Hello,

We fit out fishing boats and small coasters, and we need a gimballed magnetic steering compass that stands in its own closed box. Many of our customers have no dependable electrics, so it must work without power. The helmsman opens the box, sets it down square to the keel and steers by it. We expect to take 300 a year. This is a premium product: accuracy and long life come before price.

With its cover shut, the box has to fit a wheelhouse shelf 350 mm wide, 400 mm deep and 200 mm high. One person carries it aboard, so it should weigh no more than 15 kg ready for use.

The helmsman stands about 1 m away and must be able to read the heading to one degree. The boats roll up to 45 degrees and pitch up to 30, and the compass must stay free throughout. On a still boat it should settle within 2 degrees of level. The heading must stay steady with the engine running, and after a disturbance it should return to within one degree, also in northern waters, where the earth's horizontal field is only about 18 microtesla.

It will live in salt spray, at anything from -20 to +50 °C. Slamming in a head sea can load it with 2 g from any direction, and that must not bend anything.

Harbour instrument shops will look after it. They should be able to open it, replace seals and glass, and level it again with ordinary hand tools.

Please tell us openly where your design falls short of any of this.

Regards

The designer's answer:

**What the boat asks of it**

Three demands pull against each other. Reading to a degree at 1 m wants a large card, the shelf and the 15 kg limit want a small one, and settling within 2 degrees of level wants weight hung low. Nothing except the magnets may be magnetic, which rules out steel screws and bearings.

**A card in liquid, 150 mm across**

A dry card is lighter and has nothing to leak, but little damps it when the engine shakes the boat. I immerse the card in two parts alcohol to one of water. The liquid damps the swing and lets a float carry most of the weight.

At 150 mm, one degree is π × 150 / 360 = 1.3 mm at the edge, or 4.5 minutes of arc at 1 m. A 100 mm card gives only 0.87 mm, and an engraved mark 0.52 mm wide would fill more than half of that. The shelf's width would admit a 200 mm card with the same margins around it. Even if mass grew only with diameter, 13.5 kg × 200 / 150 = 18 kg, which is too heavy.

With ticks and points alone the helmsman would have to count. Figures 6 mm high therefore stand every ten degrees, just inside the ticks, without their last nought: 23 and two ticks read 232. Seen from 1 m at a slant of 45 degrees, they look 4.2 mm high, which is over 14 minutes of arc. Normal sight reads 5.

**Little load on the point**

The turning assembly weighs about 75 g and displaces about 75 cm³. At a density of 0.89 the lift is 67 g, so 8 g, or 0.08 N, rests on the pivot. An iridium point runs in a sapphire cup.

Two alnico rods, 4 x 64 mm, give an estimated 1.4 A m². One degree off north, in 18 µT, they pull with 1.4 × 18 × 0.0175 = 0.44 µN m. If the point bears on a spot of 0.01 mm radius, friction is about 0.2 × 0.08 N × 0.01 mm = 0.16 µN m.

The jewel screw stands 0.5 mm under the glass and the cup is 1 mm deep, so a jolt can't unseat the point. The card's rivet slots allow 3 degrees of turn each way, to bring its north onto the magnets' axis before it is fixed.

**Room for the liquid to swell**

The bowl holds about 1.4 litres. At roughly 0.09% per degree, filled at 15 °C, it gains or loses 1400 × 0.0009 × 35 = 44 ml at either end of the range. An air space that size would lie under the glass as a bubble. A rubber diaphragm would slowly pass alcohol. I close the foot with a corrugated phosphor bronze membrane, 0.15 mm thick. Over its 84 mm free radius, 44 ml is a mean movement of 2 mm, and up to three times that, 6 mm, in the middle. The pivot's end is nearly 7 mm above it.

**Hanging the bowl level**

The bowl pitches inside a ring, and the ring rolls in bearings at the front and back of the box. Both axes cross at the pivot's point, so tilting doesn't carry the point sideways.

Steel ball bearings would disturb the card, so I use plain greased journals, and keep them slim. The filled bowl weighs about 8.7 kg and its centre of gravity lies an estimated 29 mm below the axes. The outer journals also carry the ring, 9.9 kg in all. With friction of 0.17 and a 2.25 mm radius, the bowl can stick at 0.17 × 2.25 × 9.9 / (8.7 × 29) = 0.015, or 0.9 degrees. Dry, at 0.3, it is 1.5 degrees. Pins of 8 mm, dry, would stick at 2.7.

The low centre of gravity comes largely from a 1.7 kg brass weight inside the bottom cover. Without it the lever would fall to about 16 mm. The weight slides 5 mm under its screw, so a shop can level the bowl from outside.

**The ring and its weakest place**

The ring is cast phosphor bronze, 250 mm outside, with a section of 5.5 x 25 mm, thickened to 12.5 mm where the inner journals screw in. The worst load is fore and aft, when one outer journal takes all the thrust. At 2 g the bowl and ring give 194 N, and the bending moment is about 194 × 122 / 4 = 5,900 N mm. Across the journal's hole the section modulus is 19 × 5² / 6 = 79 mm³, so the stress is 75 MPa, a little over half the yield of the cast metal. An 8 mm ring would more than halve it, for about 0.4 kg more and a box 5 mm deeper. The model still has the lighter ring, and the sum is for a steady load. In a slam the bowl can first run through 1.2 mm of end play and strike a shoulder. That blow, repeated at the notch of the hole, must be worked out before release, and the ring thickened or the shoulders cushioned to suit.

**A box sized by the swinging bowl**

The bowl with its cover sweeps a radius of 116 mm. The floor is 121 mm below the axes, the bearing blocks stand 127 mm from the centre and the side walls 134 mm. With the lid above the bezel, this gives a box of 300 x 340 x 180 mm.

At 45 degrees a loose box slides unless friction exceeds 1, and can fall on the helmsman. A clamp of 3 mm brass at the foot of each end therefore holds it to the shelf, and makes it 390 mm deep in all. The rear clamp's open slot slides under a brass coach screw left standing in the shelf, and a second one, turned with a spanner, holds the front. Both screws are to come with the box, but aren't in the model yet. At 2 g the box pulls with 13.5 × 9.81 × 2 = 265 N, or 132 N on each clamp. The screw stands 15 mm from the wall, so the bending moment is about 2,000 N mm. The section modulus is 40 × 3² / 6 = 60 mm³, and the stress 33 MPa; even soft, this brass yields only at about 75.

A moulded box would need a large tool for 300 a year. Painted mahogany, 16 mm thick, needs only saws and a router, and isn't magnetic. The lid is plywood, which hardly swells across its width, and slides in grooves over the low front wall, so there are no hinges to corrode.

**Making 300 a year**

- **Bowl, ring, bezel and ballast ring:** sand cast, then turned and drilled in jigs. Die-casting tools wouldn't pay. The castings need draft, fillets and stock on their seats. The bowl's wall is 5 mm.
- **Float shells and bottom cover:** spun from sheet, so they are round, with generous corners and a centre hole.
- **Journals, pivot, hub, plugs and jewel screw:** turned from bar.
- **Outer bearings:** milled from brass bar.
- **Membrane:** pressed from strip, in shallow round waves.
- **Card:** cut from 0.8 mm polyester and engraved 0.45 mm deep.
- **Gaskets:** moulded in EPDM.
- **Carrier, bridge and shelf clamps:** cut from sheet by laser, and the clamps then bent.
- **Lubber wires, magnet cases and trim weight:** bent from wire, or sawn from tube and bar.

I buy the toughened glass, jewel, pivot tip, magnets, O-ring, washers, rivets, nut and standard screws.

**Putting it together**

1. Solder hub, float shells, carrier and magnet cases in a jig, then close the vent. Hook on the card, fit magnets and jewel, align the card and rivet it.
2. Solder the bridge and lubber wires into the bowl. Screw the pivot in from above, because its shank doesn't pass the bridge's thread.
3. Lower in the card; fit gaskets, glass and bezel. Through the open foot, raise the pivot until the card has 0.5 mm of lift, and lock it.
4. Screw on the ballast ring with its membrane, leak test at 0.2 bar, and fill.
5. Hang the bowl in the ring, fit the cover and trim the weight.
6. Build the box and screw on its clamps, slip the bearings on the outer journals, lower the compass in, screw the bearings down and slide in the lid.

**Check against the brief**

- **Shelf:** met, 300 x 390 x 180 mm with the clamps.
- **Mass:** met; 12.3 kg dry plus 1.4 × 0.89 = 1.2 kg of liquid is about 13.5 kg.
- **No power:** met.
- **Reading at 1 m:** met by calculation in good light. A degree is 1.3 mm, less 0.52 mm for the mark, which leaves 0.8 mm or 2.7 minutes of arc between ticks; normal sight parts about 1. The figures look over 14 minutes high, against 5. Still to be tested at 1 m, also in poor light.
- **Roll 45, pitch 30 degrees:** met, with the box clamped to the shelf. The ring meets the floor at 68.5 degrees, and the bowl can turn right over in the ring. Merely set down, the box can still slide and fall on the helmsman, so both clamps must be fastened before the boat sails.
- **Level within 2 degrees:** met by calculation after trimming, if the journals are greased: 0.9 about one axis, 1.1 with both together. Dry, both together reach 2.0 and leave no margin, so they must be kept greased.
- **Steadiness and return within a degree:** to be tested. The magnets have little to spare, so each pair is measured.
- **-20 to +50 °C:** to be tested on the first membranes.
- **2 g:** met for a steady load, at 75 MPa in the ring against a yield of about 130, and 33 MPa in the shelf clamps against 75. Not yet shown for the blow through the ring's end play.
- **Salt spray:** to be tested.
- **Long life:** not shown; wear of the point and journals, and fatigue of the membrane, are to be tested.
- **Hand tools:** met for glass, seals and levelling. Changing the pivot means taking off the glass, card and ballast ring, and a new membrane must be soldered.
- **300 a year:** met by the choice of processes.
- **Price:** not costed.

Two weak spots remain. A hard knock on the end of the box, from about 3.5 g, can bend the ring; this too calls for the 8 mm one. There is also no transit lock: under the shut lid the bowl tilts nearly 3 degrees before its bezel touches, so the box must be carried upright and set down gently. A removable pad between bezel and lid must be added.

design.py (build123d, millimetres) builds the pieces and their assembly, and ends with product, the parts list, where each made piece names the folder of its shop programs. Its other words: bodies: what moves as one, the first standing still; joins: how the copies of a body hold; joints: a tree, each at 0 in the pose drawn; holds_by: the pair that keeps a setting, or hand, or load; loose: taken away before the rest moves; stops: copies that meet at the end of a range; order: each copy with the way it comes from, and how far; show: about six seconds of the product at work; yearly: how many are made in a year; spec: the ratings, loads, sizes and flows of such a product; turn: leaves its place by turning. Part 1 of 2:

FILE: design.py
"""Liquid boat compass, gimballed in a wooden box with a sliding lid."""
from math import asin, atan2, cos, degrees, hypot, radians, sin, tan

from build123d import *


# ---- Box: z from the floor
BOX_W, BOX_D, BOX_H, WALL, EDGE_R = 300, 340, 180, 16, 3
BOTTOM_T, BOTTOM_EDGE_R, SEAM = 10, 2, 2
GROOVE_Z, GROOVE_H, GROOVE_DEPTH = 167, 7, 6  # the front wall ends at GROOVE_Z, so that the lid passes over it
CORNER_X, CORNER_Z = (BOX_W - WALL) / 2, (35, 90, 145)
END_X, END_Y, SIDE_Y = (25, 110), (BOX_D - WALL) / 2, (-60, 60)  # screws under the bottom
BLOCK_W, BLOCK_FACE_W, BLOCK_SHOULDER, BLOCK_TOP, BLOCK_FACE = 105, 84, 17, 138, 127
BLOCK_T, BLOCK_SCREW_X, BLOCK_SCREW_Z, NOTCH_W, NOTCH_T = BOX_D / 2 - WALL - BLOCK_FACE, 29, 105, 29, 16
BLOCK_H, NOTCH_H, NOTCH_R = 60, 20, 4
LID_L, LID_T, LID_EDGE, BEVEL_W, LID_PLAY = 328, 12, 4.5, 36, 1.5
LID_W = BOX_W - 2 * (WALL - GROOVE_DEPTH) - LID_PLAY
THUMBS = ((64, 0), (283, 0), (292, -18), (292, 18))  # from the leading edge, from the middle
THUMB_DEPTH, THUMB_BALL, THUMB_SWEEP = 2.5, 16, 40
LID_OVER, LID_Y = 7, 8
CLAMP_W, CLAMP_FOOT, CLAMP_H, CLAMP_T, CLAMP_R = 40, 25, 40, 3, 5  # one at each end holds the box to the shelf
CLAMP_X, CLAMP_Z, CLAMP_SLOT_W, CLAMP_SLOT_Y = 12, 30, 6.5, 15  # its wood screws, and its slot for a 6 mm brass coach screw

# ---- Slotted brass screws to DIN 97 (wood), DIN 963 and DIN 84: shank, length, head diameter, head height
BOX_SCREW, BLOCK_SCREW, CLAMP_SCREW = (2.5, 25, 4.7, 1.5), (4, 35, 7.5, 2.2), (4, 16, 7.5, 2.2)
BEZEL_SCREW, BALLAST_SCREW, COVER_SCREW = (4, 12, 7.5, 2.2), (4, 16, 7.5, 2.2), (3, 8, 5.5, 2)
SHANK_HOLE = 10  # frees the plain shank of each bearing screw, which would split the block
CLEARANCE, PILOT, PILOT_EXTRA = {2.5: 2.8, 3: 3.4, 4: 4.5}, {2.5: 1.8, 4: 2.8}, 2
SLOT, FINE_SLOT, CHAMFER, SOLDER_GAP, SHEET_GAP = 1.5, 1, 0.5, 0.05, 0.3  # a driver's slot is as deep as it is wide

# ---- Gimbal: from here on, z is from the point where both axes cross, which is the pivot's point
AXIS_Z = 131
RING_R, RING_T, RING_H, RING_FLAT, RING_BLEND, RING_DRAFT = 125, 5.5, 25, 112.5, 12, 1
PLATE_L, PLATE_W, PLATE_END_W, PLATE_T, PLATE_SCREW_X, PLATE_SCREW_Y = 73, 15, 11, 4, 21, 7
LUG_W, LUG_H, JOURNAL_DROP = 28, 15, BLOCK_TOP - AXIS_Z  # the lug under the plate
JOURNAL_D, INNER_PLAY, OUTER_PLAY = 4.5, 0.1, 0.2  # slim, for little friction; the seats are reamed and greased
INNER_END_PLAY, OUTER_END_PLAY = 0.05, 0.6  # at each shoulder: the inner is set, the outer leaves the wood room to swell
SPIGOT_D, COLLAR_D, THRUST_D, COLLAR_SPOT, COLLAR_SEAT, OUTER_PIN_L = 6, 9, 6.5, 10, 124.5, 7  # outer journal
INNER_SHANK_D = 8.4
INNER_THREAD, INNER_END, INNER_PIN_L = (10, 1), 124.5, 8
LOCK_D, LOCK_L, LOCK_SOCKET, LOCK_X, LOCK_LAND = 4, 8, 2, 118.5, 4.5  # set screws ISO 4026 lock the inner journals from below, on a plain land

# ---- Bowl
BOWL_R, BORE_R, RIM_Z, FOOT_Z, FOOT_T, BEZEL_T = 105, 82.5, 27, -36, 6, 4
BOWL_WALL, RIM_T, RIM_DRAFT, FOOT_SLOPE, CAST_FILLET, PAD_FILLET = 5, 12, 2, 18, 3, 2
SCREW_R, SCREW_COUNT, SCREW_START = 97.5, 8, 22.5
GLASS_R, GLASS_T, RECESS_R = 90, 5, 92
RUBBER_T, RUBBER_GAP, GASKET_R, GASKET_LIP = 2, 1.6, (86, 91.7), 1.8  # 40 Shore A, squeezed by 20%
SQUEEZE, SEAT_Z = (RUBBER_T - RUBBER_GAP) / 2, RIM_Z - GLASS_T - 2 * RUBBER_GAP
PAD_X, PAD_W, PAD_SPOT, PAD_HOLE, SPOT_DEPTH = 100, 18, 12, 11, 1.5  # blind seats of the inner journals
FILLER_Y, FILLER_Z, FILLER_BOSS, PLUG_D, PLUG_H = 96, -18, 21, 13, 4.5
FILLER_THREAD, PLUG_L, PLUG_RELIEF, PLUG_NECK = (8, 1.25), 12, 2.5, 6.2
WASHER_R, WASHER_T, FILLER_SPOT = (4.2, 8), 1.6, 17  # for an M8 nylon washer
LUBBER_D, LUBBER_R, LUBBER_TOP, LUBBER_END, LUBBER_BEND = 0.6, 77.5, 19.5, -15, 1  # black wires beside the card's edge, ahead and to port
LUBBER_FOOT_R, LUBBER_FOOT, LUBBER_HOLE = 84.2, 4, 0.8  # they stand in the glass's seat
BRIDGE_R, BRIDGE_W, BRIDGE_T, BRIDGE_GAP, BRIDGE_FILLET = 85, 12, 5, 0.15, 5
PIVOT_D, PIVOT_TOP, PIVOT_NECK, PIVOT_END = 3, -4, -15, -40
PIVOT_THREAD, PIVOT_THREAD_TOP, NUT_AF, NUT_H = (5, 0.8), -27, 8, 2.5  # for a thin nut ISO 4035
TIP_D, TIP_ANGLE, TIP_END, TIP_R = 1.5, 30, -7, 0.15
BALLAST_R, BALLAST_H, KEEL_R, KEEL_H, CHAMBER_R, CHAMBER_H, LEDGE_R = 103, 10, 92, 17, 87, 11, 84
SEAL_R, SEAL_CORD, SEAL_GROOVE_W, SEAL_GROOVE_H = 91.25, 2.5, 3.3, 2  # for an O-ring 180 x 2.5, squeezed by 20%
MEMBRANE_R, MEMBRANE_T, MEMBRANE_FLAT, WAVES, WAVE_H = CHAMBER_R - SHEET_GAP, 0.15, 12, 4, 1.8  # hard-rolled CuSn8 strip, stretched into its waves
MEMBRANE_Z = FOOT_Z - CHAMBER_H + MEMBRANE_T
COVER_R, COVER_T, COVER_TOP, COVER_KNEE, COVER_BEND = BALLAST_R + SHEET_GAP, 1.2, FOOT_Z - 1, -51, 10
COVER_Z, COVER_FLAT, DRAIN_D, DRAIN_R = -99, 58, 4, 51.5  # four holes drain and vent the cover
COVER_SCREW_Z, COVER_SCREW_START, COVER_TAP = -41.5, 45, 10
KEY_ANGLE = 10  # one rear screw of the ballast ring and one of the cover stand off their places
WEIGHT_D, WEIGHT_H, WEIGHT_Y, WEIGHT_TAP, WEIGHT_TRAVEL = 90, 32, 1.6, 24, 5  # off centre, against the filler's weight
WEIGHT_SCREW, WEIGHT_THREAD, WEIGHT_WASHER_R, WEIGHT_WASHER_T = (8, 20, 13, 5), (8, 1.25), (4.5, 14), 3  # DIN 84 and DIN 440

# ---- Card: north lies along its own x
HEADING = 232
CARD_R, CARD_HOLE_R, CARD_T = 75, 35, 0.8
ENGRAVE, ENGRAVE_ANGLE, HATCH = 0.45, 60, 0.6  # the marks are V-grooves, and the points are hatched with them
TICK_R, TICK_OUT, POINT_RINGS = (72.5, 71.5, 70.2), 74.4, (59.6, 69.3)  # ticks begin at TICK_R: single degrees, fives, tens
POINTS = (  # count, first in steps, inner end, widest place, half width there
    (8, 0, 45, 45, 9), (8, 0.5, 48, 53, 2.5))
POINT_TIP, CURL_AT, CURL_R = 58.8, (54.5, 9), 3  # two curls mark north
FIGURE_R, FIGURE_W, FIGURE_GAP = 61.5, 3, 1.5  # the digits' feet, their width, which is half their height, and the gap between two
DIGITS = (  # 0 to 9: each stroke runs from one place to another, across and up, in widths
    "0010 0212 0002 1012", "1012", "0010 0111 0212 0001 1112", "0010 0111 0212 1011 1112", "0111 0102 1011 1112",
    "0010 0111 0212 0102 1011", "0010 0111 0212 0001 0102 1011", "0212 1012", "0010 0111 0212 0001 0102 1011 1112", "0010 0111 0212 0102 1011 1112")
QUARTER_START = 15.5  # the pattern repeats from here, between two marks
CARRIER_R, CARRIER_W, CARRIER_T, SPOKE_W = 44, 4, 0.5, 2
RIVET_R, RIVET_START, RIVET_D, RIVET_HOLE, RIVET_HEAD = CARRIER_R - CARRIER_W / 2, 45, 2, 2.1, (1.75, 1.2)
INDEX_ANGLE = 3  # slots let the card turn so far each way under the carrier, until it is riveted
FLOAT_R, FLOAT_RIM_R, DOME_H, DOME_CROWN, DOME_SWEEP = 27.5, 30, 16, 32, 30
SHELL_T, RIM_BEND, PAN_Z, PAN_CORNER = 0.3, 0.6, -14, 6
VENT_X, VENT_D, VENT_PLUG_L, VENT_HEAD = -13, 2, 2.5, (2, 0.5)  # a hole in the pan lets the air out while the float is soldered
NECK_D, NECK_TOP, JEWEL_HEAD_D, JEWEL_HEAD_H = 6, 17.5, 5, 2.4
HUB_D, HUB_FLANGE_D, HUB_Z, CONE_R = 14, 17, PAN_Z - 0.8, 6
JEWEL_D, JEWEL_H, CUP_DEPTH, CUP_ANGLE, CUP_R = 2.5, 2, 1, 90, 0.2  # the glass stops the card 0.5 up, before the point leaves the cup
JEWEL_THREAD, JEWEL_RELIEF, JEWEL_NECK, JEWEL_SCREW_L = (4, 0.5), 1.5, 3.2, NECK_TOP + CUP_DEPTH
CASE_D, CASE_L, CASE_Y = 5, 70, 17
CASE_WALL, CASE_PLUG_L, CASE_PLUG_HEAD, MAGNET_D, MAGNET_L = 0.4, 2.9, 1, 4, 64  # the plugs centre the magnet within 0.1

LOW = (Align.CENTER, Align.CENTER, Align.MIN)
HIGH = (Align.CENTER, Align.CENTER, Align.MAX)
UP, DOWN, FRONT, BACK, LEFT, RIGHT = (0, 0, 1), (0, 0, -1), (0, -1, 0), (0, 1, 0), (-1, 0, 0), (1, 0, 0)


def turned(outline):
    """A body of revolution about z, from its (r, z) outline."""
    with BuildPart() as body:
        with BuildSketch(Plane.XZ):
            Polygon(*outline, align=None)
        revolve(axis=Axis.Z)
    return body.part


def solid_of(outline):
    return turned([(0, outline[0][1]), *outline, (0, outline[-1][1])])


def shell(line, thickness, side):
    """A wall of revolution, to one side of an (r, z) line."""
    with BuildPart() as body:
        with BuildSketch(Plane.XZ):
            add(Face(Wire(line.edges()).offset_2d(thickness, side=side)))
        revolve(axis=Axis.Z)
    return body.part


def tube(inner_r, outer_r, length):
    with BuildPart() as body:
        Cylinder(outer_r, length, align=LOW)
        Hole(inner_r)
    return body.part


def facing(point, way):
    """A place for a hole or a screw, whose z points out of the work."""
    return Plane(origin=point, z_dir=way).location


def around(count, start, r, z, way=RIGHT):
    """Places on a circle about z; they face outward, up or down."""
    return [p * facing((r, 0, z), way) for p in PolarLocations(0, count, start)]


def keyed(places):
    """The first is turned out of the pattern, so that the piece goes back one way only and the bowl keeps its trim."""
    return [Rot(Z=KEY_ANGLE) * places[0], *places[1:]]


def sink_d(screw):
    """The countersink in which the head lies flush."""
    return round(screw[0] + 2 * screw[3], 1)


def screw_holes(places, screw, depth):
    with Locations(*places):
        CounterSinkHole(CLEARANCE[screw[0]] / 2, sink_d(screw) / 2, depth, counter_sink_angle=90)


def blind_holes(places, d, depth):
    with Locations(*places):
        Cylinder(d / 2, depth, align=HIGH, mode=Mode.SUBTRACT)


def pilot(screw, through):
    """Diameter and depth of the hole for a wood screw that first passes through so much."""
    return PILOT[screw[0]], screw[1] - through + PILOT_EXTRA


def driver_slot(z, width):
    with Locations((0, 0, z)):
        Box(2 * PLUG_D, width, 2 * width, mode=Mode.SUBTRACT)


def thread_relief(thread, neck_d, length):
    add(Pos(0, 0, -length) * tube(neck_d / 2, thread[0], length), mode=Mode.SUBTRACT)


# ---- Box. A wall lies along x, with its outer face on y = 0 and its inside toward +y.
CORNER_PLACES = [facing((s * CORNER_X, 0, z), FRONT) for s in (-1, 1) for z in CORNER_Z]
BLOCK_PLACES = [facing((s * BLOCK_SCREW_X, 0, BLOCK_SCREW_Z), FRONT) for s in (-1, 1)]
END_PILOTS = [facing((s * x, WALL / 2, BOTTOM_T), DOWN) for s in (-1, 1) for x in END_X]
SIDE_PILOTS = [facing((x, WALL / 2, BOTTOM_T), DOWN) for x in SIDE_Y]
MITRE_PILOTS = [facing((s * BOX_D / 2, WALL / 2, z), (s, 0, 0)) for s in (-1, 1) for z in CORNER_Z]
BOARD_PLACES = [facing((x, s * END_Y, 0), DOWN) for s in (-1, 1) for x in END_X] + [facing((CORNER_X, y, 0), DOWN) for y in SIDE_Y]
BLOCK_TOP_PILOTS = [Pos(s * PLATE_SCREW_X, BLOCK_T - PLATE_SCREW_Y, 0) for s in (-1, 1)]
BLOCK_BACK_PILOTS = [Pos(0, 0, -BLOCK_TOP) * p for p in BLOCK_PLACES]
CLAMP_PILOTS = [facing((s * CLAMP_X, 0, CLAMP_Z), FRONT) for s in (-1, 1)]
CLAMP_PLACES = [p * Pos(0, 0, CLAMP_T) for p in CLAMP_PILOTS]


def mitred_wall(length, top, bottom_pilots):
    with BuildPart() as wall:
        with Locations((0, WALL / 2, BOTTOM_T)):
            Box(length, WALL, top - BOTTOM_T, align=LOW)
        fillet(wall.faces().sort_by(Axis.Y)[0].edges().sort_by(Axis.Z)[1:], EDGE_R)
        with BuildSketch():
            Trapezoid(length, WALL, 45, align=(Align.CENTER, Align.MIN))
        extrude(amount=top, mode=Mode.INTERSECT)
        if top > GROOVE_Z:
            with Locations((0, WALL, GROOVE_Z)):
                Box(length, 2 * GROOVE_DEPTH, GROOVE_H, align=LOW, mode=Mode.SUBTRACT)
        blind_holes(bottom_pilots, *pilot(BOX_SCREW, BOTTOM_T))
    return wall.part


def make_back_wall(top=BOX_H):
    with BuildPart() as wall:
        add(mitred_wall(BOX_W, top, END_PILOTS))
        screw_holes(CORNER_PLACES, BOX_SCREW, WALL)
        screw_holes(BLOCK_PLACES, BLOCK_SCREW, WALL)
        blind_holes(CLAMP_PILOTS, *pilot(CLAMP_SCREW, CLAMP_T))
    return wall.part


def make_front_wall():
    return make_back_wall(GROOVE_Z)


def make_side_wall():
    with BuildPart() as wall:
        add(mitred_wall(BOX_D, BOX_H, SIDE_PILOTS))
        blind_holes(MITRE_PILOTS, *pilot(BOX_SCREW, 0))
    return wall.part


def make_bottom_board():
    with BuildPart() as board:
        with Locations((SEAM / 2, 0, 0)):
            Box((BOX_W - SEAM) / 2, BOX_D, BOTTOM_T, align=(Align.MIN, Align.CENTER, Align.MIN))
        fillet(board.edges().filter_by(Axis.Z).group_by(Axis.X)[-1], EDGE_R)
        fillet(board.faces().sort_by(Axis.Z)[0].edges().sort_by(Axis.X)[1:], BOTTOM_EDGE_R)
        screw_holes(BOARD_PLACES, BOX_SCREW, BOTTOM_T)
    return board.part


def make_bearing_block():
    """Its back lies on y = 0, its face toward +y, its top on z = 0."""
    back, face = BLOCK_W / 2, BLOCK_FACE_W / 2
    with BuildPart() as block:
        with BuildSketch():
            Polygon((-back, 0), (back, 0), (face, BLOCK_T), (-face, BLOCK_T), align=None)
        extrude(amount=-BLOCK_H)
        with BuildSketch(Plane.XZ):
            Polygon((-back, -BLOCK_H), (back, -BLOCK_H), (back, -BLOCK_SHOULDER), (face, 0), (-face, 0), (-back, -BLOCK_SHOULDER), align=None)
        extrude(amount=-BLOCK_T, mode=Mode.INTERSECT)
        with BuildSketch(Plane.XZ.offset(-BLOCK_T)):
            RectangleRounded(NOTCH_W, 2 * NOTCH_H, NOTCH_R)
        extrude(amount=NOTCH_T, mode=Mode.SUBTRACT)
        blind_holes(BLOCK_TOP_PILOTS, *pilot(BLOCK_SCREW, PLATE_T))
        blind_holes(BLOCK_TOP_PILOTS, BLOCK_SCREW[0], SHANK_HOLE)
        blind_holes(BLOCK_BACK_PILOTS, *pilot(BLOCK_SCREW, WALL))
    return block.part


def make_shelf_clamp():
    """Its back lies on y = 0, against the wall, and its foot on z = 0, toward -y, with a slot that is open at the end."""
    with BuildPart() as clamp:
        with BuildSketch(Plane.YZ.offset(-CLAMP_W / 2)):
            Polygon((0, 0), (0, CLAMP_H), (-CLAMP_T, CLAMP_H), (-CLAMP_T, CLAMP_T), (-CLAMP_FOOT, CLAMP_T), (-CLAMP_FOOT, 0), align=None)
        extrude(amount=CLAMP_W)
        for radius in (2 * CLAMP_T, CLAMP_T):  # outside the bend, then inside it
            fillet(clamp.edges().filter_by(Axis.X).sort_by_distance((0, 0, 0))[0], radius)
        fillet(clamp.edges().filter_by(Axis.Z).group_by(Axis.Y)[0], CLAMP_R)
        fillet(clamp.edges().filter_by(Axis.Y).group_by(Axis.Z)[-1], CLAMP_R)
        with BuildSketch():
            with Locations((0, -CLAMP_FOOT)):
                SlotCenterToCenter(2 * (CLAMP_FOOT - CLAMP_SLOT_Y), CLAMP_SLOT_W, rotation=90)
        extrude(amount=2 * CLAMP_T, mode=Mode.SUBTRACT)
        screw_holes(CLAMP_PLACES, CLAMP_SCREW, CLAMP_T)
    return clamp.part


def make_lid():
    """The leading edge is on x = 0. Three bevels thin it to a tongue that slides in the grooves."""
    with BuildPart() as lid:
        with BuildSketch():
            RectangleRounded(LID_L, LID_W, EDGE_R, align=(Align.MIN, Align.CENTER))
        extrude(amount=LID_T)
        with BuildSketch(Plane.XZ):
            Polygon((0, LID_EDGE), (BEVEL_W, LID_T), (0, LID_T), align=None)
        extrude(amount=LID_W / 2, both=True, mode=Mode.SUBTRACT)
        with BuildSketch(Plane.YZ):
            Polygon((-LID_W / 2, LID_EDGE), (BEVEL_W - LID_W / 2, LID_T), (-LID_W / 2, LID_T), align=None)
            mirror(about=Plane.YZ)
        extrude(amount=LID_L, mode=Mode.SUBTRACT)
        for x, y in THUMBS:
            with Locations((x, y, LID_T - THUMB_DEPTH + THUMB_BALL / 2 + THUMB_SWEEP)):
                Torus(THUMB_SWEEP, THUMB_BALL / 2, rotation=(0, 90, 0), mode=Mode.SUBTRACT)
    return lid.part


# ---- Gimbal
PLATE_PLACES = [Pos(s * PLATE_SCREW_X, PLATE_SCREW_Y, PLATE_T) for s in (-1, 1)]
INNER_AXIS, OUTER_AXIS = around(2, 0, RING_R, 0), around(2, 90, RING_R, 0)
LOCK_PLACES = around(2, 0, LOCK_X, RING_H / 2, UP)
INNER_THREAD_END, INNER_SHOULDER, INNER_LAND = RING_FLAT - INNER_END, PAD_X + INNER_END_PLAY - INNER_END, LOCK_X - LOCK_LAND / 2 - INNER_END


def make_outer_bearing():
    """Its inner face lies on y = 0, the plate's underside on z = 0, and the wall toward +y."""
    with BuildPart() as bearing:
        with BuildSketch(Plane.XY.offset(PLATE_T)):
            with BuildLine():
                Polyline((-PLATE_L / 2, PLATE_END_W), (-PLATE_L / 2, 0), (PLATE_L / 2, 0), (PLATE_L / 2, PLATE_END_W))
                ThreePointArc((PLATE_L / 2, PLATE_END_W), (0, PLATE_W), (-PLATE_L / 2, PLATE_END_W))
            make_face()
        extrude(amount=PLATE_T + LUG_H, dir=DOWN)
        with GridLocations(LUG_W + PLATE_L, 0, 2, 1):
            Box(PLATE_L, 2 * PLATE_W, LUG_H, align=HIGH, mode=Mode.SUBTRACT)
        blind_holes([facing((0, 0, -JOURNAL_DROP), FRONT)], JOURNAL_D, 2 * PLATE_W)
        screw_holes(PLATE_PLACES, BLOCK_SCREW, PLATE_T)
    return bearing.part


def ring_opening():
    with BuildSketch() as opening:
        Circle(RING_R - RING_T)
        Rectangle(2 * RING_FLAT, 2 * RING_R, mode=Mode.INTERSECT)
        fillet(opening.vertices(), RING_BLEND)
    return opening.sketch


def make_gimbal_ring():
    """It lies as it is cast, with its thicker lower edge up. Tin bronze bears knocks better than brass does."""
    with BuildPart() as ring:
        Cylinder(RING_R, RING_H)
        with BuildSketch(Plane.XY.offset(-RING_H / 2)):
            add(ring_opening())
        extrude(amount=RING_H, taper=RING_DRAFT, mode=Mode.SUBTRACT)  # the inside stays as cast
        blind_holes(INNER_AXIS, INNER_THREAD[0], RING_R - RING_FLAT + 1)
        blind_holes(LOCK_PLACES, LOCK_D, RING_H / 2)
        with Locations(*OUTER_AXIS):
            CounterBoreHole(SPIGOT_D / 2, COLLAR_SPOT / 2, RING_R - COLLAR_SEAT, RING_T + 1)
    return ring.part

def outer_journal_outline():
    """From the pin's tip to the spigot's end; z = 0 is where the collar seats on the ring."""
    collar, spigot, end = BLOCK_FACE - OUTER_END_PLAY - COLLAR_SEAT, SPIGOT_D / 2 - SOLDER_GAP, RING_R - RING_T - COLLAR_SEAT
    pin, tip = (JOURNAL_D - OUTER_PLAY) / 2, collar + OUTER_PIN_L
    return [(pin - CHAMFER, tip), (pin, tip - CHAMFER), (pin, collar), (THRUST_D / 2, collar), (COLLAR_D / 2, collar - (COLLAR_D - THRUST_D) / 2),
            (COLLAR_D / 2, 0), (spigot, 0), (spigot, end + CHAMFER), (spigot - CHAMFER, end)]


def make_outer_journal():
    return solid_of(outer_journal_outline())


def inner_journal_outline():
    """From the pin's tip to the slotted end, which is on z = 0."""
    pin, shank, thread, tip = (JOURNAL_D - INNER_PLAY) / 2, INNER_SHANK_D / 2, INNER_THREAD[0] / 2, INNER_SHOULDER - INNER_PIN_L
    lead = thread - shank
    return [(pin - CHAMFER, tip), (pin, tip + CHAMFER), (pin, INNER_SHOULDER), (shank, INNER_SHOULDER), (shank, INNER_THREAD_END - lead),
            (thread, INNER_THREAD_END), (thread, -lead), (shank, 0)]


def make_inner_journal():
    with BuildPart() as journal:
        add(solid_of(inner_journal_outline()))
        add(Pos(0, 0, INNER_LAND) * tube(INNER_SHANK_D / 2, INNER_THREAD[0], LOCK_LAND), mode=Mode.SUBTRACT)
        driver_slot(0, SLOT)
    return journal.part


# ---- Bowl
PADS, FILLER = around(2, 0, PAD_X + SPOT_DEPTH, 0), facing((0, -FILLER_Y - SPOT_DEPTH, FILLER_Z), FRONT)
LUBBER_PLACES = [Rot(Z=a) * Pos(LUBBER_FOOT_R, 0, SEAT_Z) for a in (90, 180)]
RIM_TAPS, FOOT_TAPS = around(SCREW_COUNT, SCREW_START, SCREW_R, RIM_Z, UP), keyed(around(SCREW_COUNT, SCREW_START, SCREW_R, FOOT_Z, DOWN))
BEZEL_PLACES = [Pos(0, 0, BEZEL_T - RIM_Z) * p for p in RIM_TAPS]
BALLAST_PLACES = [Pos(0, 0, -BALLAST_H - FOOT_Z) * p for p in FOOT_TAPS]
COVER_TAPS = keyed(around(4, COVER_SCREW_START, BALLAST_R, COVER_SCREW_Z - FOOT_Z))
COVER_PLACES = keyed(around(4, COVER_SCREW_START, COVER_R + COVER_T, COVER_SCREW_Z))
DRAINS, UNDERSIDE = around(4, 0, DRAIN_R, COVER_Z - COVER_T, DOWN), facing((0, 0, 0), DOWN)

def bowl_waist(reach):
    """The room between the flanges, less the journal pads and the filler boss: it stays as cast."""
    wall, top, bottom = BORE_R + BOWL_WALL, RIM_Z - RIM_T, FOOT_Z + FOOT_T
    with BuildPart() as waist:
        with BuildSketch(Plane.XZ) as section:
            Polygon((wall, bottom + (BOWL_R - wall) * tan(radians(FOOT_SLOPE))), (BOWL_R, bottom), (reach, bottom),
                    (reach, top + (reach - wall) * tan(radians(RIM_DRAFT))), (wall, top), align=None)
            fillet(section.vertices().group_by(Axis.X)[0], CAST_FILLET)
        revolve(axis=Axis.Z)
        with BuildSketch(Plane.YZ):
            Rectangle(PAD_W, 2 * (RIM_Z - FOOT_Z))
        extrude(amount=PAD_X + SPOT_DEPTH, both=True, mode=Mode.SUBTRACT)
        fillet(waist.edges(Select.NEW), PAD_FILLET)
        with BuildSketch(Plane.XZ):
            with Locations((0, (FILLER_Z + FOOT_Z) / 2)):
                SlotCenterToCenter(FILLER_Z - FOOT_Z, FILLER_BOSS, rotation=90)
        extrude(amount=FILLER_Y + SPOT_DEPTH, mode=Mode.SUBTRACT)
        fillet(waist.edges(Select.NEW), PAD_FILLET)
    return waist.part


def make_bowl():
    with BuildPart() as bowl:
        add(turned([(BRIDGE_R, FOOT_Z), (BOWL_R, FOOT_Z), (BOWL_R, RIM_Z), (RECESS_R, RIM_Z), (RECESS_R, SEAT_Z), (BORE_R, SEAT_Z),
                    (BORE_R, FOOT_Z + BRIDGE_T), (BRIDGE_R, FOOT_Z + BRIDGE_T)]))
        add(bowl_waist(BOWL_R + 1), mode=Mode.SUBTRACT)
        blind_holes(RIM_TAPS, BEZEL_SCREW[0], RIM_T)
        blind_holes(FOOT_TAPS, BALLAST_SCREW[0], 2 * FOOT_T)
        with Locations(*PADS):
            CounterBoreHole(JOURNAL_D / 2, PAD_SPOT / 2, SPOT_DEPTH, SPOT_DEPTH + PAD_HOLE)
        with Locations(FILLER):
            CounterBoreHole(FILLER_THREAD[0] / 2, FILLER_SPOT / 2, SPOT_DEPTH, FILLER_Y - BORE_R + 2 * SPOT_DEPTH)
        blind_holes(LUBBER_PLACES, LUBBER_HOLE, LUBBER_FOOT)
    return bowl.part


def lubber_line():
    """Out of its hole at the origin, in over the edge of the seat, and down past the card."""
    x, top = LUBBER_R - LUBBER_FOOT_R, LUBBER_TOP - SEAT_Z
    with BuildLine(Plane.XZ) as line:
        FilletPolyline((0, -LUBBER_FOOT), (0, top), (x, top), (x, LUBBER_END - SEAT_Z), radius=LUBBER_BEND)
    return line.line


def make_lubber_wire():
    with BuildPart() as wire:
        with BuildSketch(Plane.XY.offset(-LUBBER_FOOT)):
            Circle(LUBBER_D / 2)
        sweep(path=lubber_line())
    return wire.part


def make_bezel():
    with BuildPart() as bezel:
        add(tube(BORE_R, BOWL_R, BEZEL_T))
        chamfer(bezel.edges().group_by(Axis.Z)[-1], CHAMFER)
        screw_holes(BEZEL_PLACES, BEZEL_SCREW, BEZEL_T)
    return bezel.part


def make_gasket():
    """A flat seal with a lip that centres the glass."""
    (inner, outer), top = GASKET_R, RUBBER_T + GASKET_LIP
    return turned([(inner, 0), (outer, 0), (outer, top), (GLASS_R + 0.2, top), (GLASS_R, RUBBER_T), (inner, RUBBER_T)])


def filler_plug_outline():
    r, head, edge = FILLER_THREAD[0] / 2, PLUG_D / 2, 2 * CHAMFER
    return [(r - edge, -PLUG_L), (r, edge - PLUG_L), (r, 0), (head, 0), (head, PLUG_H - edge), (head - edge, PLUG_H)]


def make_filler_plug():
    with BuildPart() as plug:
        add(solid_of(filler_plug_outline()))
        thread_relief(FILLER_THREAD, PLUG_NECK, PLUG_RELIEF)
        driver_slot(PLUG_H, SLOT)
    return plug.part


def make_bridge():
    """Three arms centre it in the bowl's seat. The pivot's thread is cut from the bowl's bore once it is soldered in."""
    with BuildPart() as bridge:
        with BuildSketch() as arms:
            with PolarLocations(BRIDGE_R / 2, 3):
                Rectangle(BRIDGE_R, BRIDGE_W)
            fillet(arms.vertices().sort_by_distance((0, 0, 0))[:3], BRIDGE_FILLET)
            Circle(BRIDGE_R - BRIDGE_GAP, mode=Mode.INTERSECT)
        extrude(amount=BRIDGE_T)
        Hole(PIVOT_THREAD[0] / 2)
    return bridge.part


def pivot_outline():
    r, thread = PIVOT_D / 2, PIVOT_THREAD[0] / 2
    return [(r - 0.3, PIVOT_TOP), (r, PIVOT_TOP - 1), (r, PIVOT_NECK), (thread, PIVOT_NECK - thread + r), (thread, PIVOT_END + CHAMFER), (thread - CHAMFER, PIVOT_END)]


def make_pivot():
    with BuildPart() as pivot:
        add(solid_of(pivot_outline()))
        blind_holes([Pos(0, 0, PIVOT_TOP)], TIP_D + SOLDER_GAP, PIVOT_TOP - TIP_END)
        driver_slot(PIVOT_END, FINE_SLOT)
    return pivot.part


def membrane_line():
    """Its wet face, in (r, z): flat middle, ring corrugations, and the rim that is soldered on the ballast ring's ledge."""
    half_wave = (LEDGE_R - MEMBRANE_FLAT) / WAVES / 2
    turns = [(MEMBRANE_FLAT + (k + 0.5) * half_wave, MEMBRANE_Z - WAVE_H / 2) for k in range(2 * WAVES)]
    with BuildLine() as line:
        last = Line((0, MEMBRANE_Z), (MEMBRANE_FLAT, MEMBRANE_Z))
        for point in (*turns, (LEDGE_R, MEMBRANE_Z)):
            last = TangentArc(last @ 1, point, tangent=last % 1)
        Line(last @ 1, (MEMBRANE_R, MEMBRANE_Z))
    return line.line


def make_membrane():
    return shell(membrane_line(), MEMBRANE_T, Side.RIGHT)


def ballast_outline():
    return [(LEDGE_R, -KEEL_H), (KEEL_R - 1, -KEEL_H), (KEEL_R, 1 - KEEL_H), (KEEL_R, -BALLAST_H), (BALLAST_R, -BALLAST_H), (BALLAST_R, 0),
            (CHAMBER_R, 0), (CHAMBER_R, -CHAMBER_H), (LEDGE_R, -CHAMBER_H)]


def make_ballast_ring():
    with BuildPart() as ballast:
        add(turned(ballast_outline()))
        with BuildSketch():
            Circle(SEAL_R + SEAL_GROOVE_W / 2)
            Circle(SEAL_R - SEAL_GROOVE_W / 2, mode=Mode.SUBTRACT)
        extrude(amount=-SEAL_GROOVE_H, mode=Mode.SUBTRACT)
        screw_holes(BALLAST_PLACES, BALLAST_SCREW, BALLAST_H)
        blind_holes(COVER_TAPS, COVER_SCREW[0], COVER_TAP)
    return ballast.part


def cover_line():
    """Its inside, from the wide hole for the weight's screw to the rim."""
    with BuildLine() as line:
        FilletPolyline((WEIGHT_SCREW[0] / 2 + WEIGHT_TRAVEL, COVER_Z), (COVER_FLAT, COVER_Z), (COVER_R, COVER_KNEE), (COVER_R, COVER_TOP), radius=COVER_BEND)
    return line.line


def make_bottom_cover():
    with BuildPart() as cover:
        add(shell(cover_line(), COVER_T, Side.RIGHT))
        blind_holes(COVER_PLACES, CLEARANCE[COVER_SCREW[0]], 2 * COVER_T)
        blind_holes(DRAINS, DRAIN_D, 2 * COVER_T)
    return cover.part


def make_trim_weight():
    """It is shifted from outside by its slackened screw until the filled bowl hangs level, and clamped there."""
    with BuildPart() as weight:
        Cylinder(WEIGHT_D / 2, WEIGHT_H, align=LOW)
        blind_holes([UNDERSIDE], WEIGHT_SCREW[0], WEIGHT_TAP)
    return weight.part


# ---- Float and card
RING_MARKS = [((0, 0), r) for r in POINT_RINGS] + [((CURL_AT[0], s * CURL_AT[1]), CURL_R) for s in (-1, 1)]
VENT = facing((VENT_X, 0, PAN_Z), DOWN)
GROOVE_HALF = ENGRAVE * tan(radians(ENGRAVE_ANGLE / 2))


def dome_line():
    """Its inside, from the hub to the rim: a crown, a knuckle and a flange."""
    r, top = FLOAT_R - SHELL_T, DOME_H - SHELL_T
    with BuildLine() as line:
        flat = Line((NECK_D / 2 + SOLDER_GAP, top), (NECK_D, top))
        crown = JernArc(flat @ 1, flat % 1, DOME_CROWN, -DOME_SWEEP)
        knuckle = JernArc(crown @ 1, crown % 1, (r - (crown @ 1).X) / (1 - sin(radians(DOME_SWEEP))), DOME_SWEEP - 90)
        FilletPolyline(knuckle @ 1, (r, -SHELL_T), (FLOAT_RIM_R, -SHELL_T), radius=RIM_BEND + SHELL_T)
    return line.line


def make_float_dome():
    return shell(dome_line(), SHELL_T, Side.LEFT)


def pan_line():
    """Its inside, from the hub to the rim."""
    r, floor = FLOAT_R - SHELL_T, PAN_Z + SHELL_T
    with BuildLine() as line:
        FilletPolyline((HUB_D / 2 + SOLDER_GAP, floor), (r, floor), (r, PAN_Z / 2), radius=PAN_CORNER)
        FilletPolyline((r, PAN_Z / 2), (r, -SHELL_T), (FLOAT_RIM_R, -SHELL_T), radius=RIM_BEND + SHELL_T)
    return line.line


def make_float_pan():
    with BuildPart() as pan:
        add(shell(pan_line(), SHELL_T, Side.RIGHT))
        blind_holes([VENT], VENT_D + 2 * SOLDER_GAP, 2 * SHELL_T)
    return pan.part


def vent_plug_outline():
    r, (head, high) = VENT_D / 2, VENT_HEAD
    return [(r - 0.3, -VENT_PLUG_L), (r, 0.3 - VENT_PLUG_L), (r, 0), (head, 0), (head, high)]


def make_vent_plug():
    return solid_of(vent_plug_outline())


def hub_outline():
    """Its outside, from the neck down to the flange."""
    return [(NECK_D / 2, NECK_TOP), (NECK_D / 2, -CUP_DEPTH), (HUB_D / 2, PAN_Z + 1.5), (HUB_D / 2, PAN_Z), (HUB_FLANGE_D / 2, PAN_Z), (HUB_FLANGE_D / 2, HUB_Z)]


def make_float_hub():
    """Its cone lets the card tilt on the pivot, and guides the point into the jewel."""
    r = JEWEL_THREAD[0] / 2
    return turned([*hub_outline(), (CONE_R, HUB_Z), (r, -CUP_DEPTH), (r, NECK_TOP)])


def jewel_screw_outline():
    r, head, edge = JEWEL_THREAD[0] / 2, JEWEL_HEAD_D / 2, 0.3
    return [(r - edge, -JEWEL_SCREW_L), (r, edge - JEWEL_SCREW_L), (r, 0), (head, 0), (head, JEWEL_HEAD_H - edge), (head - edge, JEWEL_HEAD_H)]


def make_jewel_screw():
    with BuildPart() as screw:
        add(solid_of(jewel_screw_outline()))
        thread_relief(JEWEL_THREAD, JEWEL_NECK, JEWEL_RELIEF)
        blind_holes([facing((0, 0, -JEWEL_SCREW_L), DOWN)], JEWEL_D + SOLDER_GAP, JEWEL_H)
        driver_slot(JEWEL_HEAD_H, FINE_SLOT)
    return screw.part


def carrier_sketch():
    with BuildSketch() as carrier:
        Circle(CARRIER_R)
        Circle(CARRIER_R - CARRIER_W, mode=Mode.SUBTRACT)
        with PolarLocations(0, 2, 0, 180):
            Rectangle(2 * RIVET_R, SPOKE_W)
        Circle(FLOAT_RIM_R)
        Circle(FLOAT_R + RIM_BEND, mode=Mode.SUBTRACT)
        with PolarLocations(RIVET_R, 4, RIVET_START):
            Circle(RIVET_HOLE / 2, mode=Mode.SUBTRACT)
    return carrier.sketch


def make_carrier():
    with BuildPart() as carrier:
        extrude(carrier_sketch(), amount=CARRIER_T)
    return carrier.part


def card_sketch():
    with BuildSketch() as card:
        Circle(CARD_R)
        Circle(CARD_HOLE_R, mode=Mode.SUBTRACT)
        with BuildLine(mode=Mode.PRIVATE):
            slot = CenterArc((0, 0), RIVET_R, -INDEX_ANGLE, 2 * INDEX_ANGLE)
        with PolarLocations(0, 4, RIVET_START):
            SlotArc(slot, RIVET_HOLE, mode=Mode.SUBTRACT)
    return card.sketch


def card_strokes():
    """The two ends of each stroke, by how often its pattern goes round: ten degrees of ticks; whole and half points."""
    ticks = [[Vector(r, 0).rotate(Axis.Z, a) for r in (TICK_R[(a % 5 == 0) + (a == 0)], TICK_OUT)] for a in range(10)]
    points = []
    for count, first, inner, widest, half in POINTS:
        lines = int(half / HATCH)
        for k in range(count // 8):
            for y in (HATCH * n for n in range(-lines, lines + 1)):
                ends = (end + (widest - end) * abs(y) / (half + HATCH / 2) for end in (inner, POINT_TIP))
                points.append([Vector(x, y).rotate(Axis.Z, 360 * (first + k) / count) for x in ends])
    return {36: ticks, 8: points}


def groove(a, b):
    length, w = (b - a).length, GROOVE_HALF
    return Plane(a, x_dir=b - a).location * Rot(X=-90) * Pos(-w, 0, -w) * Solid.make_wedge(length + 2 * w, ENGRAVE, 2 * w, w, w, length + w, w)


def figure_grooves(k):
    """The nine figures of the quarter that is turned k times: tens of degrees, clockwise from north, with their feet inward."""
    grooves = []
    for n in range(2, 11):
        for digit, left in zip(f"{-(9 * k + n) % 36:02}", (-FIGURE_GAP / 2 - FIGURE_W, FIGURE_GAP / 2)):
            for x, y, to_x, to_y in (map(int, stroke) for stroke in DIGITS[int(digit)].split()):
                short = HATCH * (x == to_x)  # upright strokes stop short of the level ones
                a = Vector(FIGURE_R + y * FIGURE_W + short, -left - x * FIGURE_W)
                b = Vector(FIGURE_R + to_y * FIGURE_W - short, -left - to_x * FIGURE_W)
                grooves.append(Rot(Z=10 * n) * groove(a, b))
    return grooves


def make_card():
    marks = [p * groove(*stroke) for count, strokes in card_strokes().items() for stroke in strokes for p in PolarLocations(0, count)]
    rings = [Pos(*at) * turned([(r - GROOVE_HALF, 0), (r, -ENGRAVE), (r + GROOVE_HALF, 0)]) for at, r in RING_MARKS]
    with BuildPart() as quarter:
        extrude(card_sketch(), amount=-CARD_T)
        box = Box(CARD_R, CARD_R, 4 * CARD_T, rotation=(0, 0, QUARTER_START), align=(Align.MIN, Align.MIN, Align.CENTER), mode=Mode.INTERSECT)
        add(rings[:2] + [mark for mark in marks if box.is_inside(mark.position)], mode=Mode.SUBTRACT)
    *others, north = [p * quarter.part.solid().cut(*figure_grooves(k)) for k, p in enumerate(PolarLocations(0, 4))]
    return north.cut(*rings[2:]).fuse(*others, glue=True)


def make_magnet_case():
    return tube(CASE_D / 2 - CASE_WALL, CASE_D / 2, CASE_L)


def case_plug_outline():
    r, length = MAGNET_D / 2, CASE_PLUG_L
    return [(r - CHAMFER, -length), (r, CHAMFER - length), (r, 0), (CASE_D / 2, 0), (CASE_D / 2, CASE_PLUG_HEAD)]


def make_case_plug():
    return solid_of(case_plug_outline())


# ---- Bought parts
def make_glass():
    return solid_of([(GLASS_R, 0), (GLASS_R, GLASS_T)])


def make_seal():
    with BuildPart() as seal:
        Torus(SEAL_R, SEAL_CORD / 2)
    return seal.part


def round_point(r, angle, radius, low):
    """A rod with a conical point, whose rounded end lies on z = 0."""
    half = radians(angle / 2)
    with BuildPart() as point:
        with BuildSketch(Plane.XZ):
            with BuildLine():
                end = CenterArc((0, -radius), radius, 90, angle / 2 - 90) @ 1
                Polyline(end, (r, end.Y - (r - end.X) / tan(half)), (r, low), (0, low), (0, 0))
            make_face()
        revolve(axis=Axis.Z)
    return point.part


def make_jewel():
    with BuildPart() as jewel:
        add(solid_of([(JEWEL_D / 2, -CUP_DEPTH), (JEWEL_D / 2, JEWEL_H - CUP_DEPTH)]))
        add(round_point(JEWEL_D / 2, CUP_ANGLE, CUP_R, -JEWEL_H), mode=Mode.SUBTRACT)
    return jewel.part


def make_pivot_tip():
    return round_point(TIP_D / 2, TIP_ANGLE, TIP_R, TIP_END)


def make_magnet():
    return solid_of([(MAGNET_D / 2, MAGNET_L / 2), (MAGNET_D / 2, -MAGNET_L / 2)])


def make_countersunk_screw(d, length, head_d, head_h, wood=False):
    tip = [(d / 2, 1.2 * d - length), (0.2, -length)] if wood else [(d / 2, CHAMFER - length), (d / 2 - CHAMFER, -length)]
    with BuildPart() as screw:
        add(solid_of([(head_d / 2, 0), (head_d / 2, (head_d - d) / 2 - head_h), (d / 2, -head_h), *tip]))
        driver_slot(0, d / 4)
    return screw.part

def make_cheese_screw(d, length, head_d, head_h):
    with BuildPart() as screw:
        add(solid_of([(head_d / 2, head_h), (head_d / 2, 0), (d / 2, 0), (d / 2, -length)]))
        fillet(screw.edges().sort_by(Axis.Z)[-1], CHAMFER)
        driver_slot(head_h, d / 4)
    return screw.part


def make_lock_screw():
    with BuildPart() as screw:
        add(solid_of([(LOCK_D / 2, 0), (LOCK_D / 2, CHAMFER - LOCK_L), (LOCK_D / 2 - CHAMFER, -LOCK_L)]))
        with BuildSketch():
            RegularPolygon(LOCK_SOCKET / 2, 6, major_radius=False)
        extrude(amount=-LOCK_SOCKET, mode=Mode.SUBTRACT)
    return screw.part


def make_lock_nut():
    with BuildPart() as nut:
        with BuildSketch():
            RegularPolygon(NUT_AF / 2, 6, major_radius=False)
            Circle(PIVOT_THREAD[0] / 2, mode=Mode.SUBTRACT)
        extrude(amount=NUT_H)
    return nut.part


def make_rivet():
    grip, (r, high) = CARD_T + CARRIER_T, RIVET_HEAD
    with BuildPart() as rivet:
        with BuildSketch(Plane.XZ):
            with BuildLine():
                Polyline((r, 0), (RIVET_D / 2, 0), (RIVET_D / 2, -grip), (r, -grip))
                TangentArc((0, -grip - high), (r, -grip), tangent=(1, 0))
                TangentArc((0, high), (r, 0), tangent=(1, 0))
                Line((0, high), (0, -grip - high))
            make_face()
        revolve(axis=Axis.Z)
    return rivet.part


if __name__ == "__main__":
    ends = [Rot(Z=a) * Pos(0, -BOX_D / 2, 0) for a in (0, 180)]  # front, back
    sides = [Rot(Z=a) * Pos(0, -BOX_W / 2, 0) for a in (-90, 90)]  # left, right
    boards = [Rot(Z=a) for a in (0, 180)]
    bearings = [Rot(Z=a) * Pos(0, BLOCK_FACE, BLOCK_TOP) for a in (180, 0)]
    reach, rise = LID_L - LID_OVER, BOX_H - EDGE_R
    lean = degrees(asin(rise / hypot(reach, EDGE_R)) + atan2(EDGE_R, reach))
    leaning = Pos(BOX_W / 2 - EDGE_R, LID_Y, rise) * Rot(Y=lean) * Pos(-LID_OVER, 0, EDGE_R)
    axes = Pos(0, 0, AXIS_Z)
    rim, foot, rose = axes * Pos(0, 0, RIM_Z), axes * Pos(0, 0, FOOT_Z), axes * Rot(Z=90 + HEADING)
    cases = [rose * facing((0, s * CASE_Y, PAN_Z - CASE_D / 2), RIGHT) for s in (-1, 1)]
    filler = axes * FILLER * Pos(0, 0, -SPOT_DEPTH)
    weight = axes * Pos(0, WEIGHT_Y, COVER_Z)
    under = weight * UNDERSIDE * Pos(0, 0, COVER_T)
    side_wall, board, block, bearing = make_side_wall(), make_bottom_board(), make_bearing_block(), make_outer_bearing()
    box_screw, block_screw = make_countersunk_screw(*BOX_SCREW, wood=True), make_countersunk_screw(*BLOCK_SCREW, wood=True)
    clamp, clamp_screw = make_shelf_clamp(), make_countersunk_screw(*CLAMP_SCREW, wood=True)
    bezel_screw, ballast_screw, cover_screw = make_countersunk_screw(*BEZEL_SCREW), make_countersunk_screw(*BALLAST_SCREW), make_cheese_screw(*COVER_SCREW)
    outer_journal, inner_journal, lock_screw, gasket = make_outer_journal(), make_inner_journal(), make_lock_screw(), make_gasket()
    case, case_plug, magnet, rivet, lubber_wire = make_magnet_case(), make_case_plug(), make_magnet(), make_rivet(), make_lubber_wire()

    assembly = Compound(children=[
        ends[0] * make_front_wall(),  # Front wall-1
        ends[1] * make_back_wall(),  # Back wall-1
        *[p * side_wall for p in sides],  # Side wall
        *[p * board for p in boards],  # Bottom board
        *[p * Pos(0, WALL, BLOCK_TOP) * block for p in ends],  # Bearing block
        *[p * q * box_screw for p in ends for q in CORNER_PLACES],  # Box screw
        *[p * q * box_screw for p in boards for q in BOARD_PLACES],  # Box screw
        *[p * q * block_screw for p in ends for q in BLOCK_PLACES],  # Block screw
        *[p * clamp for p in ends],  # Shelf clamp
        *[p * q * clamp_screw for p in ends for q in CLAMP_PLACES],  # Clamp screw
        leaning * make_lid(),  # Lid-1
        *[p * bearing for p in bearings],  # Outer bearing
        *[p * q * Rot(Z=90) * block_screw for p in bearings for q in PLATE_PLACES],  # Bearing screw
        axes * Rot(X=180) * make_gimbal_ring(),  # Gimbal ring-1
        *[axes * p * outer_journal for p in around(2, -90, COLLAR_SEAT, 0)],  # Outer journal
        *[axes * p * inner_journal for p in around(2, 0, INNER_END, 0)],  # Inner journal
        *[axes * p * lock_screw for p in around(2, 0, LOCK_X, -INNER_SHANK_D / 2 - LOCK_L, DOWN)],  # Lock screw
        axes * make_bowl(),  # Bowl-1
        *[axes * p * lubber_wire for p in LUBBER_PLACES],  # Lubber wire
        *[p * Pos(0, 0, -SQUEEZE) * gasket for p in (axes * Pos(0, 0, SEAT_Z), rim * Rot(X=180))],  # Gasket
        axes * Pos(0, 0, SEAT_Z + RUBBER_GAP) * make_glass(),  # Glass-1
        rim * make_bezel(),  # Bezel-1
        *[rim * p * bezel_screw for p in BEZEL_PLACES],  # Bezel screw
        filler * tube(*WASHER_R, WASHER_T),  # Filler washer-1
        filler * Pos(0, 0, WASHER_T) * make_filler_plug(),  # Filler plug-1
        foot * Rot(Z=90) * make_bridge(),  # Bridge-1
        axes * make_pivot(),  # Pivot-1
        axes * make_pivot_tip(),  # Pivot tip-1
        foot * Rot(X=180) * make_lock_nut(),  # Lock nut-1
        axes * make_membrane(),  # Membrane-1
        foot * make_ballast_ring(),  # Ballast ring-1
        foot * Pos(0, 0, -SEAL_GROOVE_H / 2) * make_seal(),  # Foot seal-1
        *[foot * p * ballast_screw for p in BALLAST_PLACES],  # Ballast screw
        axes * make_bottom_cover(),  # Bottom cover-1
        weight * make_trim_weight(),  # Trim weight-1
        under * tube(*WEIGHT_WASHER_R, WEIGHT_WASHER_T),  # Weight washer-1
        under * Pos(0, 0, WEIGHT_WASHER_T) * make_cheese_screw(*WEIGHT_SCREW),  # Weight screw-1
        *[axes * p * cover_screw for p in COVER_PLACES],  # Cover screw
        rose * make_float_hub(),  # Float hub-1
        rose * make_float_pan(),  # Float pan-1
        rose * make_float_dome(),  # Float dome-1
        rose * VENT * make_vent_plug(),  # Vent plug-1
        rose * make_carrier(),  # Carrier-1
        rose * make_card(),  # Card-1
        *[rose * p * rivet for p in around(4, RIVET_START, RIVET_R, CARRIER_T, UP)],  # Rivet
        rose * Pos(0, 0, NECK_TOP) * Rot(Z=90) * make_jewel_screw(),  # Jewel screw-1
        rose * make_jewel(),  # Jewel-1
        *[p * Pos(0, 0, -CASE_L / 2) * case for p in cases],  # Magnet case
        *[p * magnet for p in cases],  # Magnet
        *[p * Rot(X=a) * Pos(0, 0, CASE_L / 2) * case_plug for p in cases for a in (0, 180)],  # Case plug
    ])


def made(name, material, finish, **more):
    return {name: {"folder": name.lower().replace(" ", "_"), "material": material, "finish": finish, **more}}


def thread(size, male, start, end):
    return {"male": male, "d": size[0], "pitch": size[1], "from": list(start), "to": list(end)}


def on_axis(size, male, start, end):
    return [thread(size, male, (0, 0, start), (0, 0, end))]


def brass_screw(kind, size, pitch, finish, sunk=True):
    return {"bought": f"slotted brass {kind}{size[0]} x {size[1]}", "material": "brass", "finish": finish,
            "threads": on_axis((size[0], pitch), True, -size[3] if sunk else 0, -size[1])}


def copies(name, count, first=1):
    return [f"{name}-{k}" for k in range(first, first + count)]


def put(names, way=None, travel=40):
    names = [names] if isinstance(names, str) else names
    return {"put": names, "from": way, "travel": travel} if way else {"put": names}


def polar(angle, r=1, z=0):
    return (r * cos(radians(angle)), r * sin(radians(angle)), z)


NORTH, SOUTH, CENTRE = 90 + HEADING, 270 + HEADING, (0, 0, AXIS_Z)
CARD_TILT = 10  # free tilt on the point
ROLL = 68.5  # the ring meets the bottom; the bowl turns right over in the ring, to be topped up
CREAM, WHITE, GREY, BRASS = "#d6c39c paint", "#e8e5cf paint", "#55574a paint", "bronze"

# The bowl is filled through the plug at 15 C with 1.4 litres of two parts alcohol to one of water (density 0.89), which is no piece
# The castings are poured iron-free, and each is tried against a needle
product = {
    "name": "Gimballed liquid boat compass in a wooden box",
    "yearly": 300,
    "pieces": {
        **made("Front wall", "mahogany", CREAM),
        **made("Back wall", "mahogany", CREAM),
        **made("Side wall", "mahogany", CREAM),
        **made("Bottom board", "mahogany", CREAM),
        **made("Bearing block", "mahogany", CREAM),
        **made("Lid", "plywood", CREAM),
        **made("Shelf clamp", "brass C260", BRASS),
        **made("Outer bearing", "brass C360", BRASS),
        **made("Gimbal ring", "phosphor bronze", BRASS, threads=[thread(INNER_THREAD, False, polar(a, RING_R), polar(a, RING_FLAT)) for a in (0, 180)]),
        **made("Outer journal", "phosphor bronze", BRASS),
        **made("Inner journal", "nickel silver", "nickel silver", threads=on_axis(INNER_THREAD, True, 0, INNER_THREAD_END)),
        **made("Bowl", "brass CC754S", GREY, inside=WHITE, threads=[thread(FILLER_THREAD, False, (0, -FILLER_Y, FILLER_Z), (0, -BORE_R, FILLER_Z))]),
        **made("Bezel", "brass CC754S", BRASS),
        **made("Gasket", "rubber EPDM", "white rubber"),
        **made("Filler plug", "brass C360", BRASS, threads=on_axis(FILLER_THREAD, True, -PLUG_RELIEF, -PLUG_L)),
        **made("Bridge", "brass C260", GREY, threads=on_axis(PIVOT_THREAD, False, 0, BRIDGE_T)),
        **made("Pivot", "brass C360", "brass", threads=on_axis(PIVOT_THREAD, True, PIVOT_THREAD_TOP, PIVOT_END)),
        **made("Membrane", "phosphor bronze", GREY),
        **made("Ballast ring", "brass CC754S", GREY),
        **made("Bottom cover", "brass C260", GREY),
        **made("Trim weight", "brass C360", "brass", threads=on_axis(WEIGHT_THREAD, False, 0, WEIGHT_SCREW[1])),
        **made("Float hub", "nickel silver", "nickel silver", threads=on_axis(JEWEL_THREAD, False, NECK_TOP, -CUP_DEPTH)),
        **made("Float pan", "nickel silver", WHITE),
        **made("Float dome", "nickel silver", WHITE),
        **made("Carrier", "nickel silver", WHITE),
        **made("Card", "PET", "#868670 plastic", inside="black paint"),
        **made("Jewel screw", "brass C360", BRASS, threads=on_axis(JEWEL_THREAD, True, -JEWEL_RELIEF, -JEWEL_SCREW_L)),
        **made("Magnet case", "nickel silver", WHITE),
        **made("Case plug", "nickel silver", WHITE),
        **made("Vent plug", "nickel silver", WHITE),
        **made("Lubber wire", "nickel silver", "black paint"),
        "Glass": {"bought": "toughened glass disc 180 x 5, ground edge", "material": "glass", "finish": "clear", "grams": 318},
        "Jewel": {"bought": "sapphire cup jewel 2.5 x 2", "material": "sapphire", "finish": "clear", "grams": 0.04},
        "Pivot tip": {"bought": "lapped iridium pivot point 1.5 x 7", "material": "iridium", "finish": "steel"},
        "Magnet": {"bought": "alnico 5 rod magnet 4 x 64", "material": "alnico", "finish": "steel", "grams": 5.9},
        "Rivet": {"bought": "RIVET 2x1.3", "material": "copper", "finish": "copper"},
        "Lock nut": {"bought": "ISO4035 M5", "material": "brass", "finish": "brass"},
        "Lock screw": {"bought": "ISO4026 M4x8", "material": "brass", "finish": "brass"},
        "Filler washer": {"bought": "NYLON M8", "finish": "grey plastic"},
        "Foot seal": {"bought": "ORING 180x2.5", "material": "rubber EPDM", "finish": "black rubber"},
        "Weight washer": {"bought": "large brass washer DIN 440 M8", "material": "brass", "finish": "brass"},
        "Box screw": brass_screw("countersunk wood screw DIN 97 ", BOX_SCREW, -1.1, CREAM),
        "Block screw": brass_screw("countersunk wood screw DIN 97 ", BLOCK_SCREW, -1.8, CREAM),
        "Clamp screw": brass_screw("countersunk wood screw DIN 97 ", CLAMP_SCREW, -1.8, BRASS),
        "Bearing screw": brass_screw("countersunk wood screw DIN 97 ", BLOCK_SCREW, -1.8, "brass"),
        "Bezel screw": brass_screw("countersunk screw DIN 963 M", BEZEL_SCREW, 0.7, "copper"),
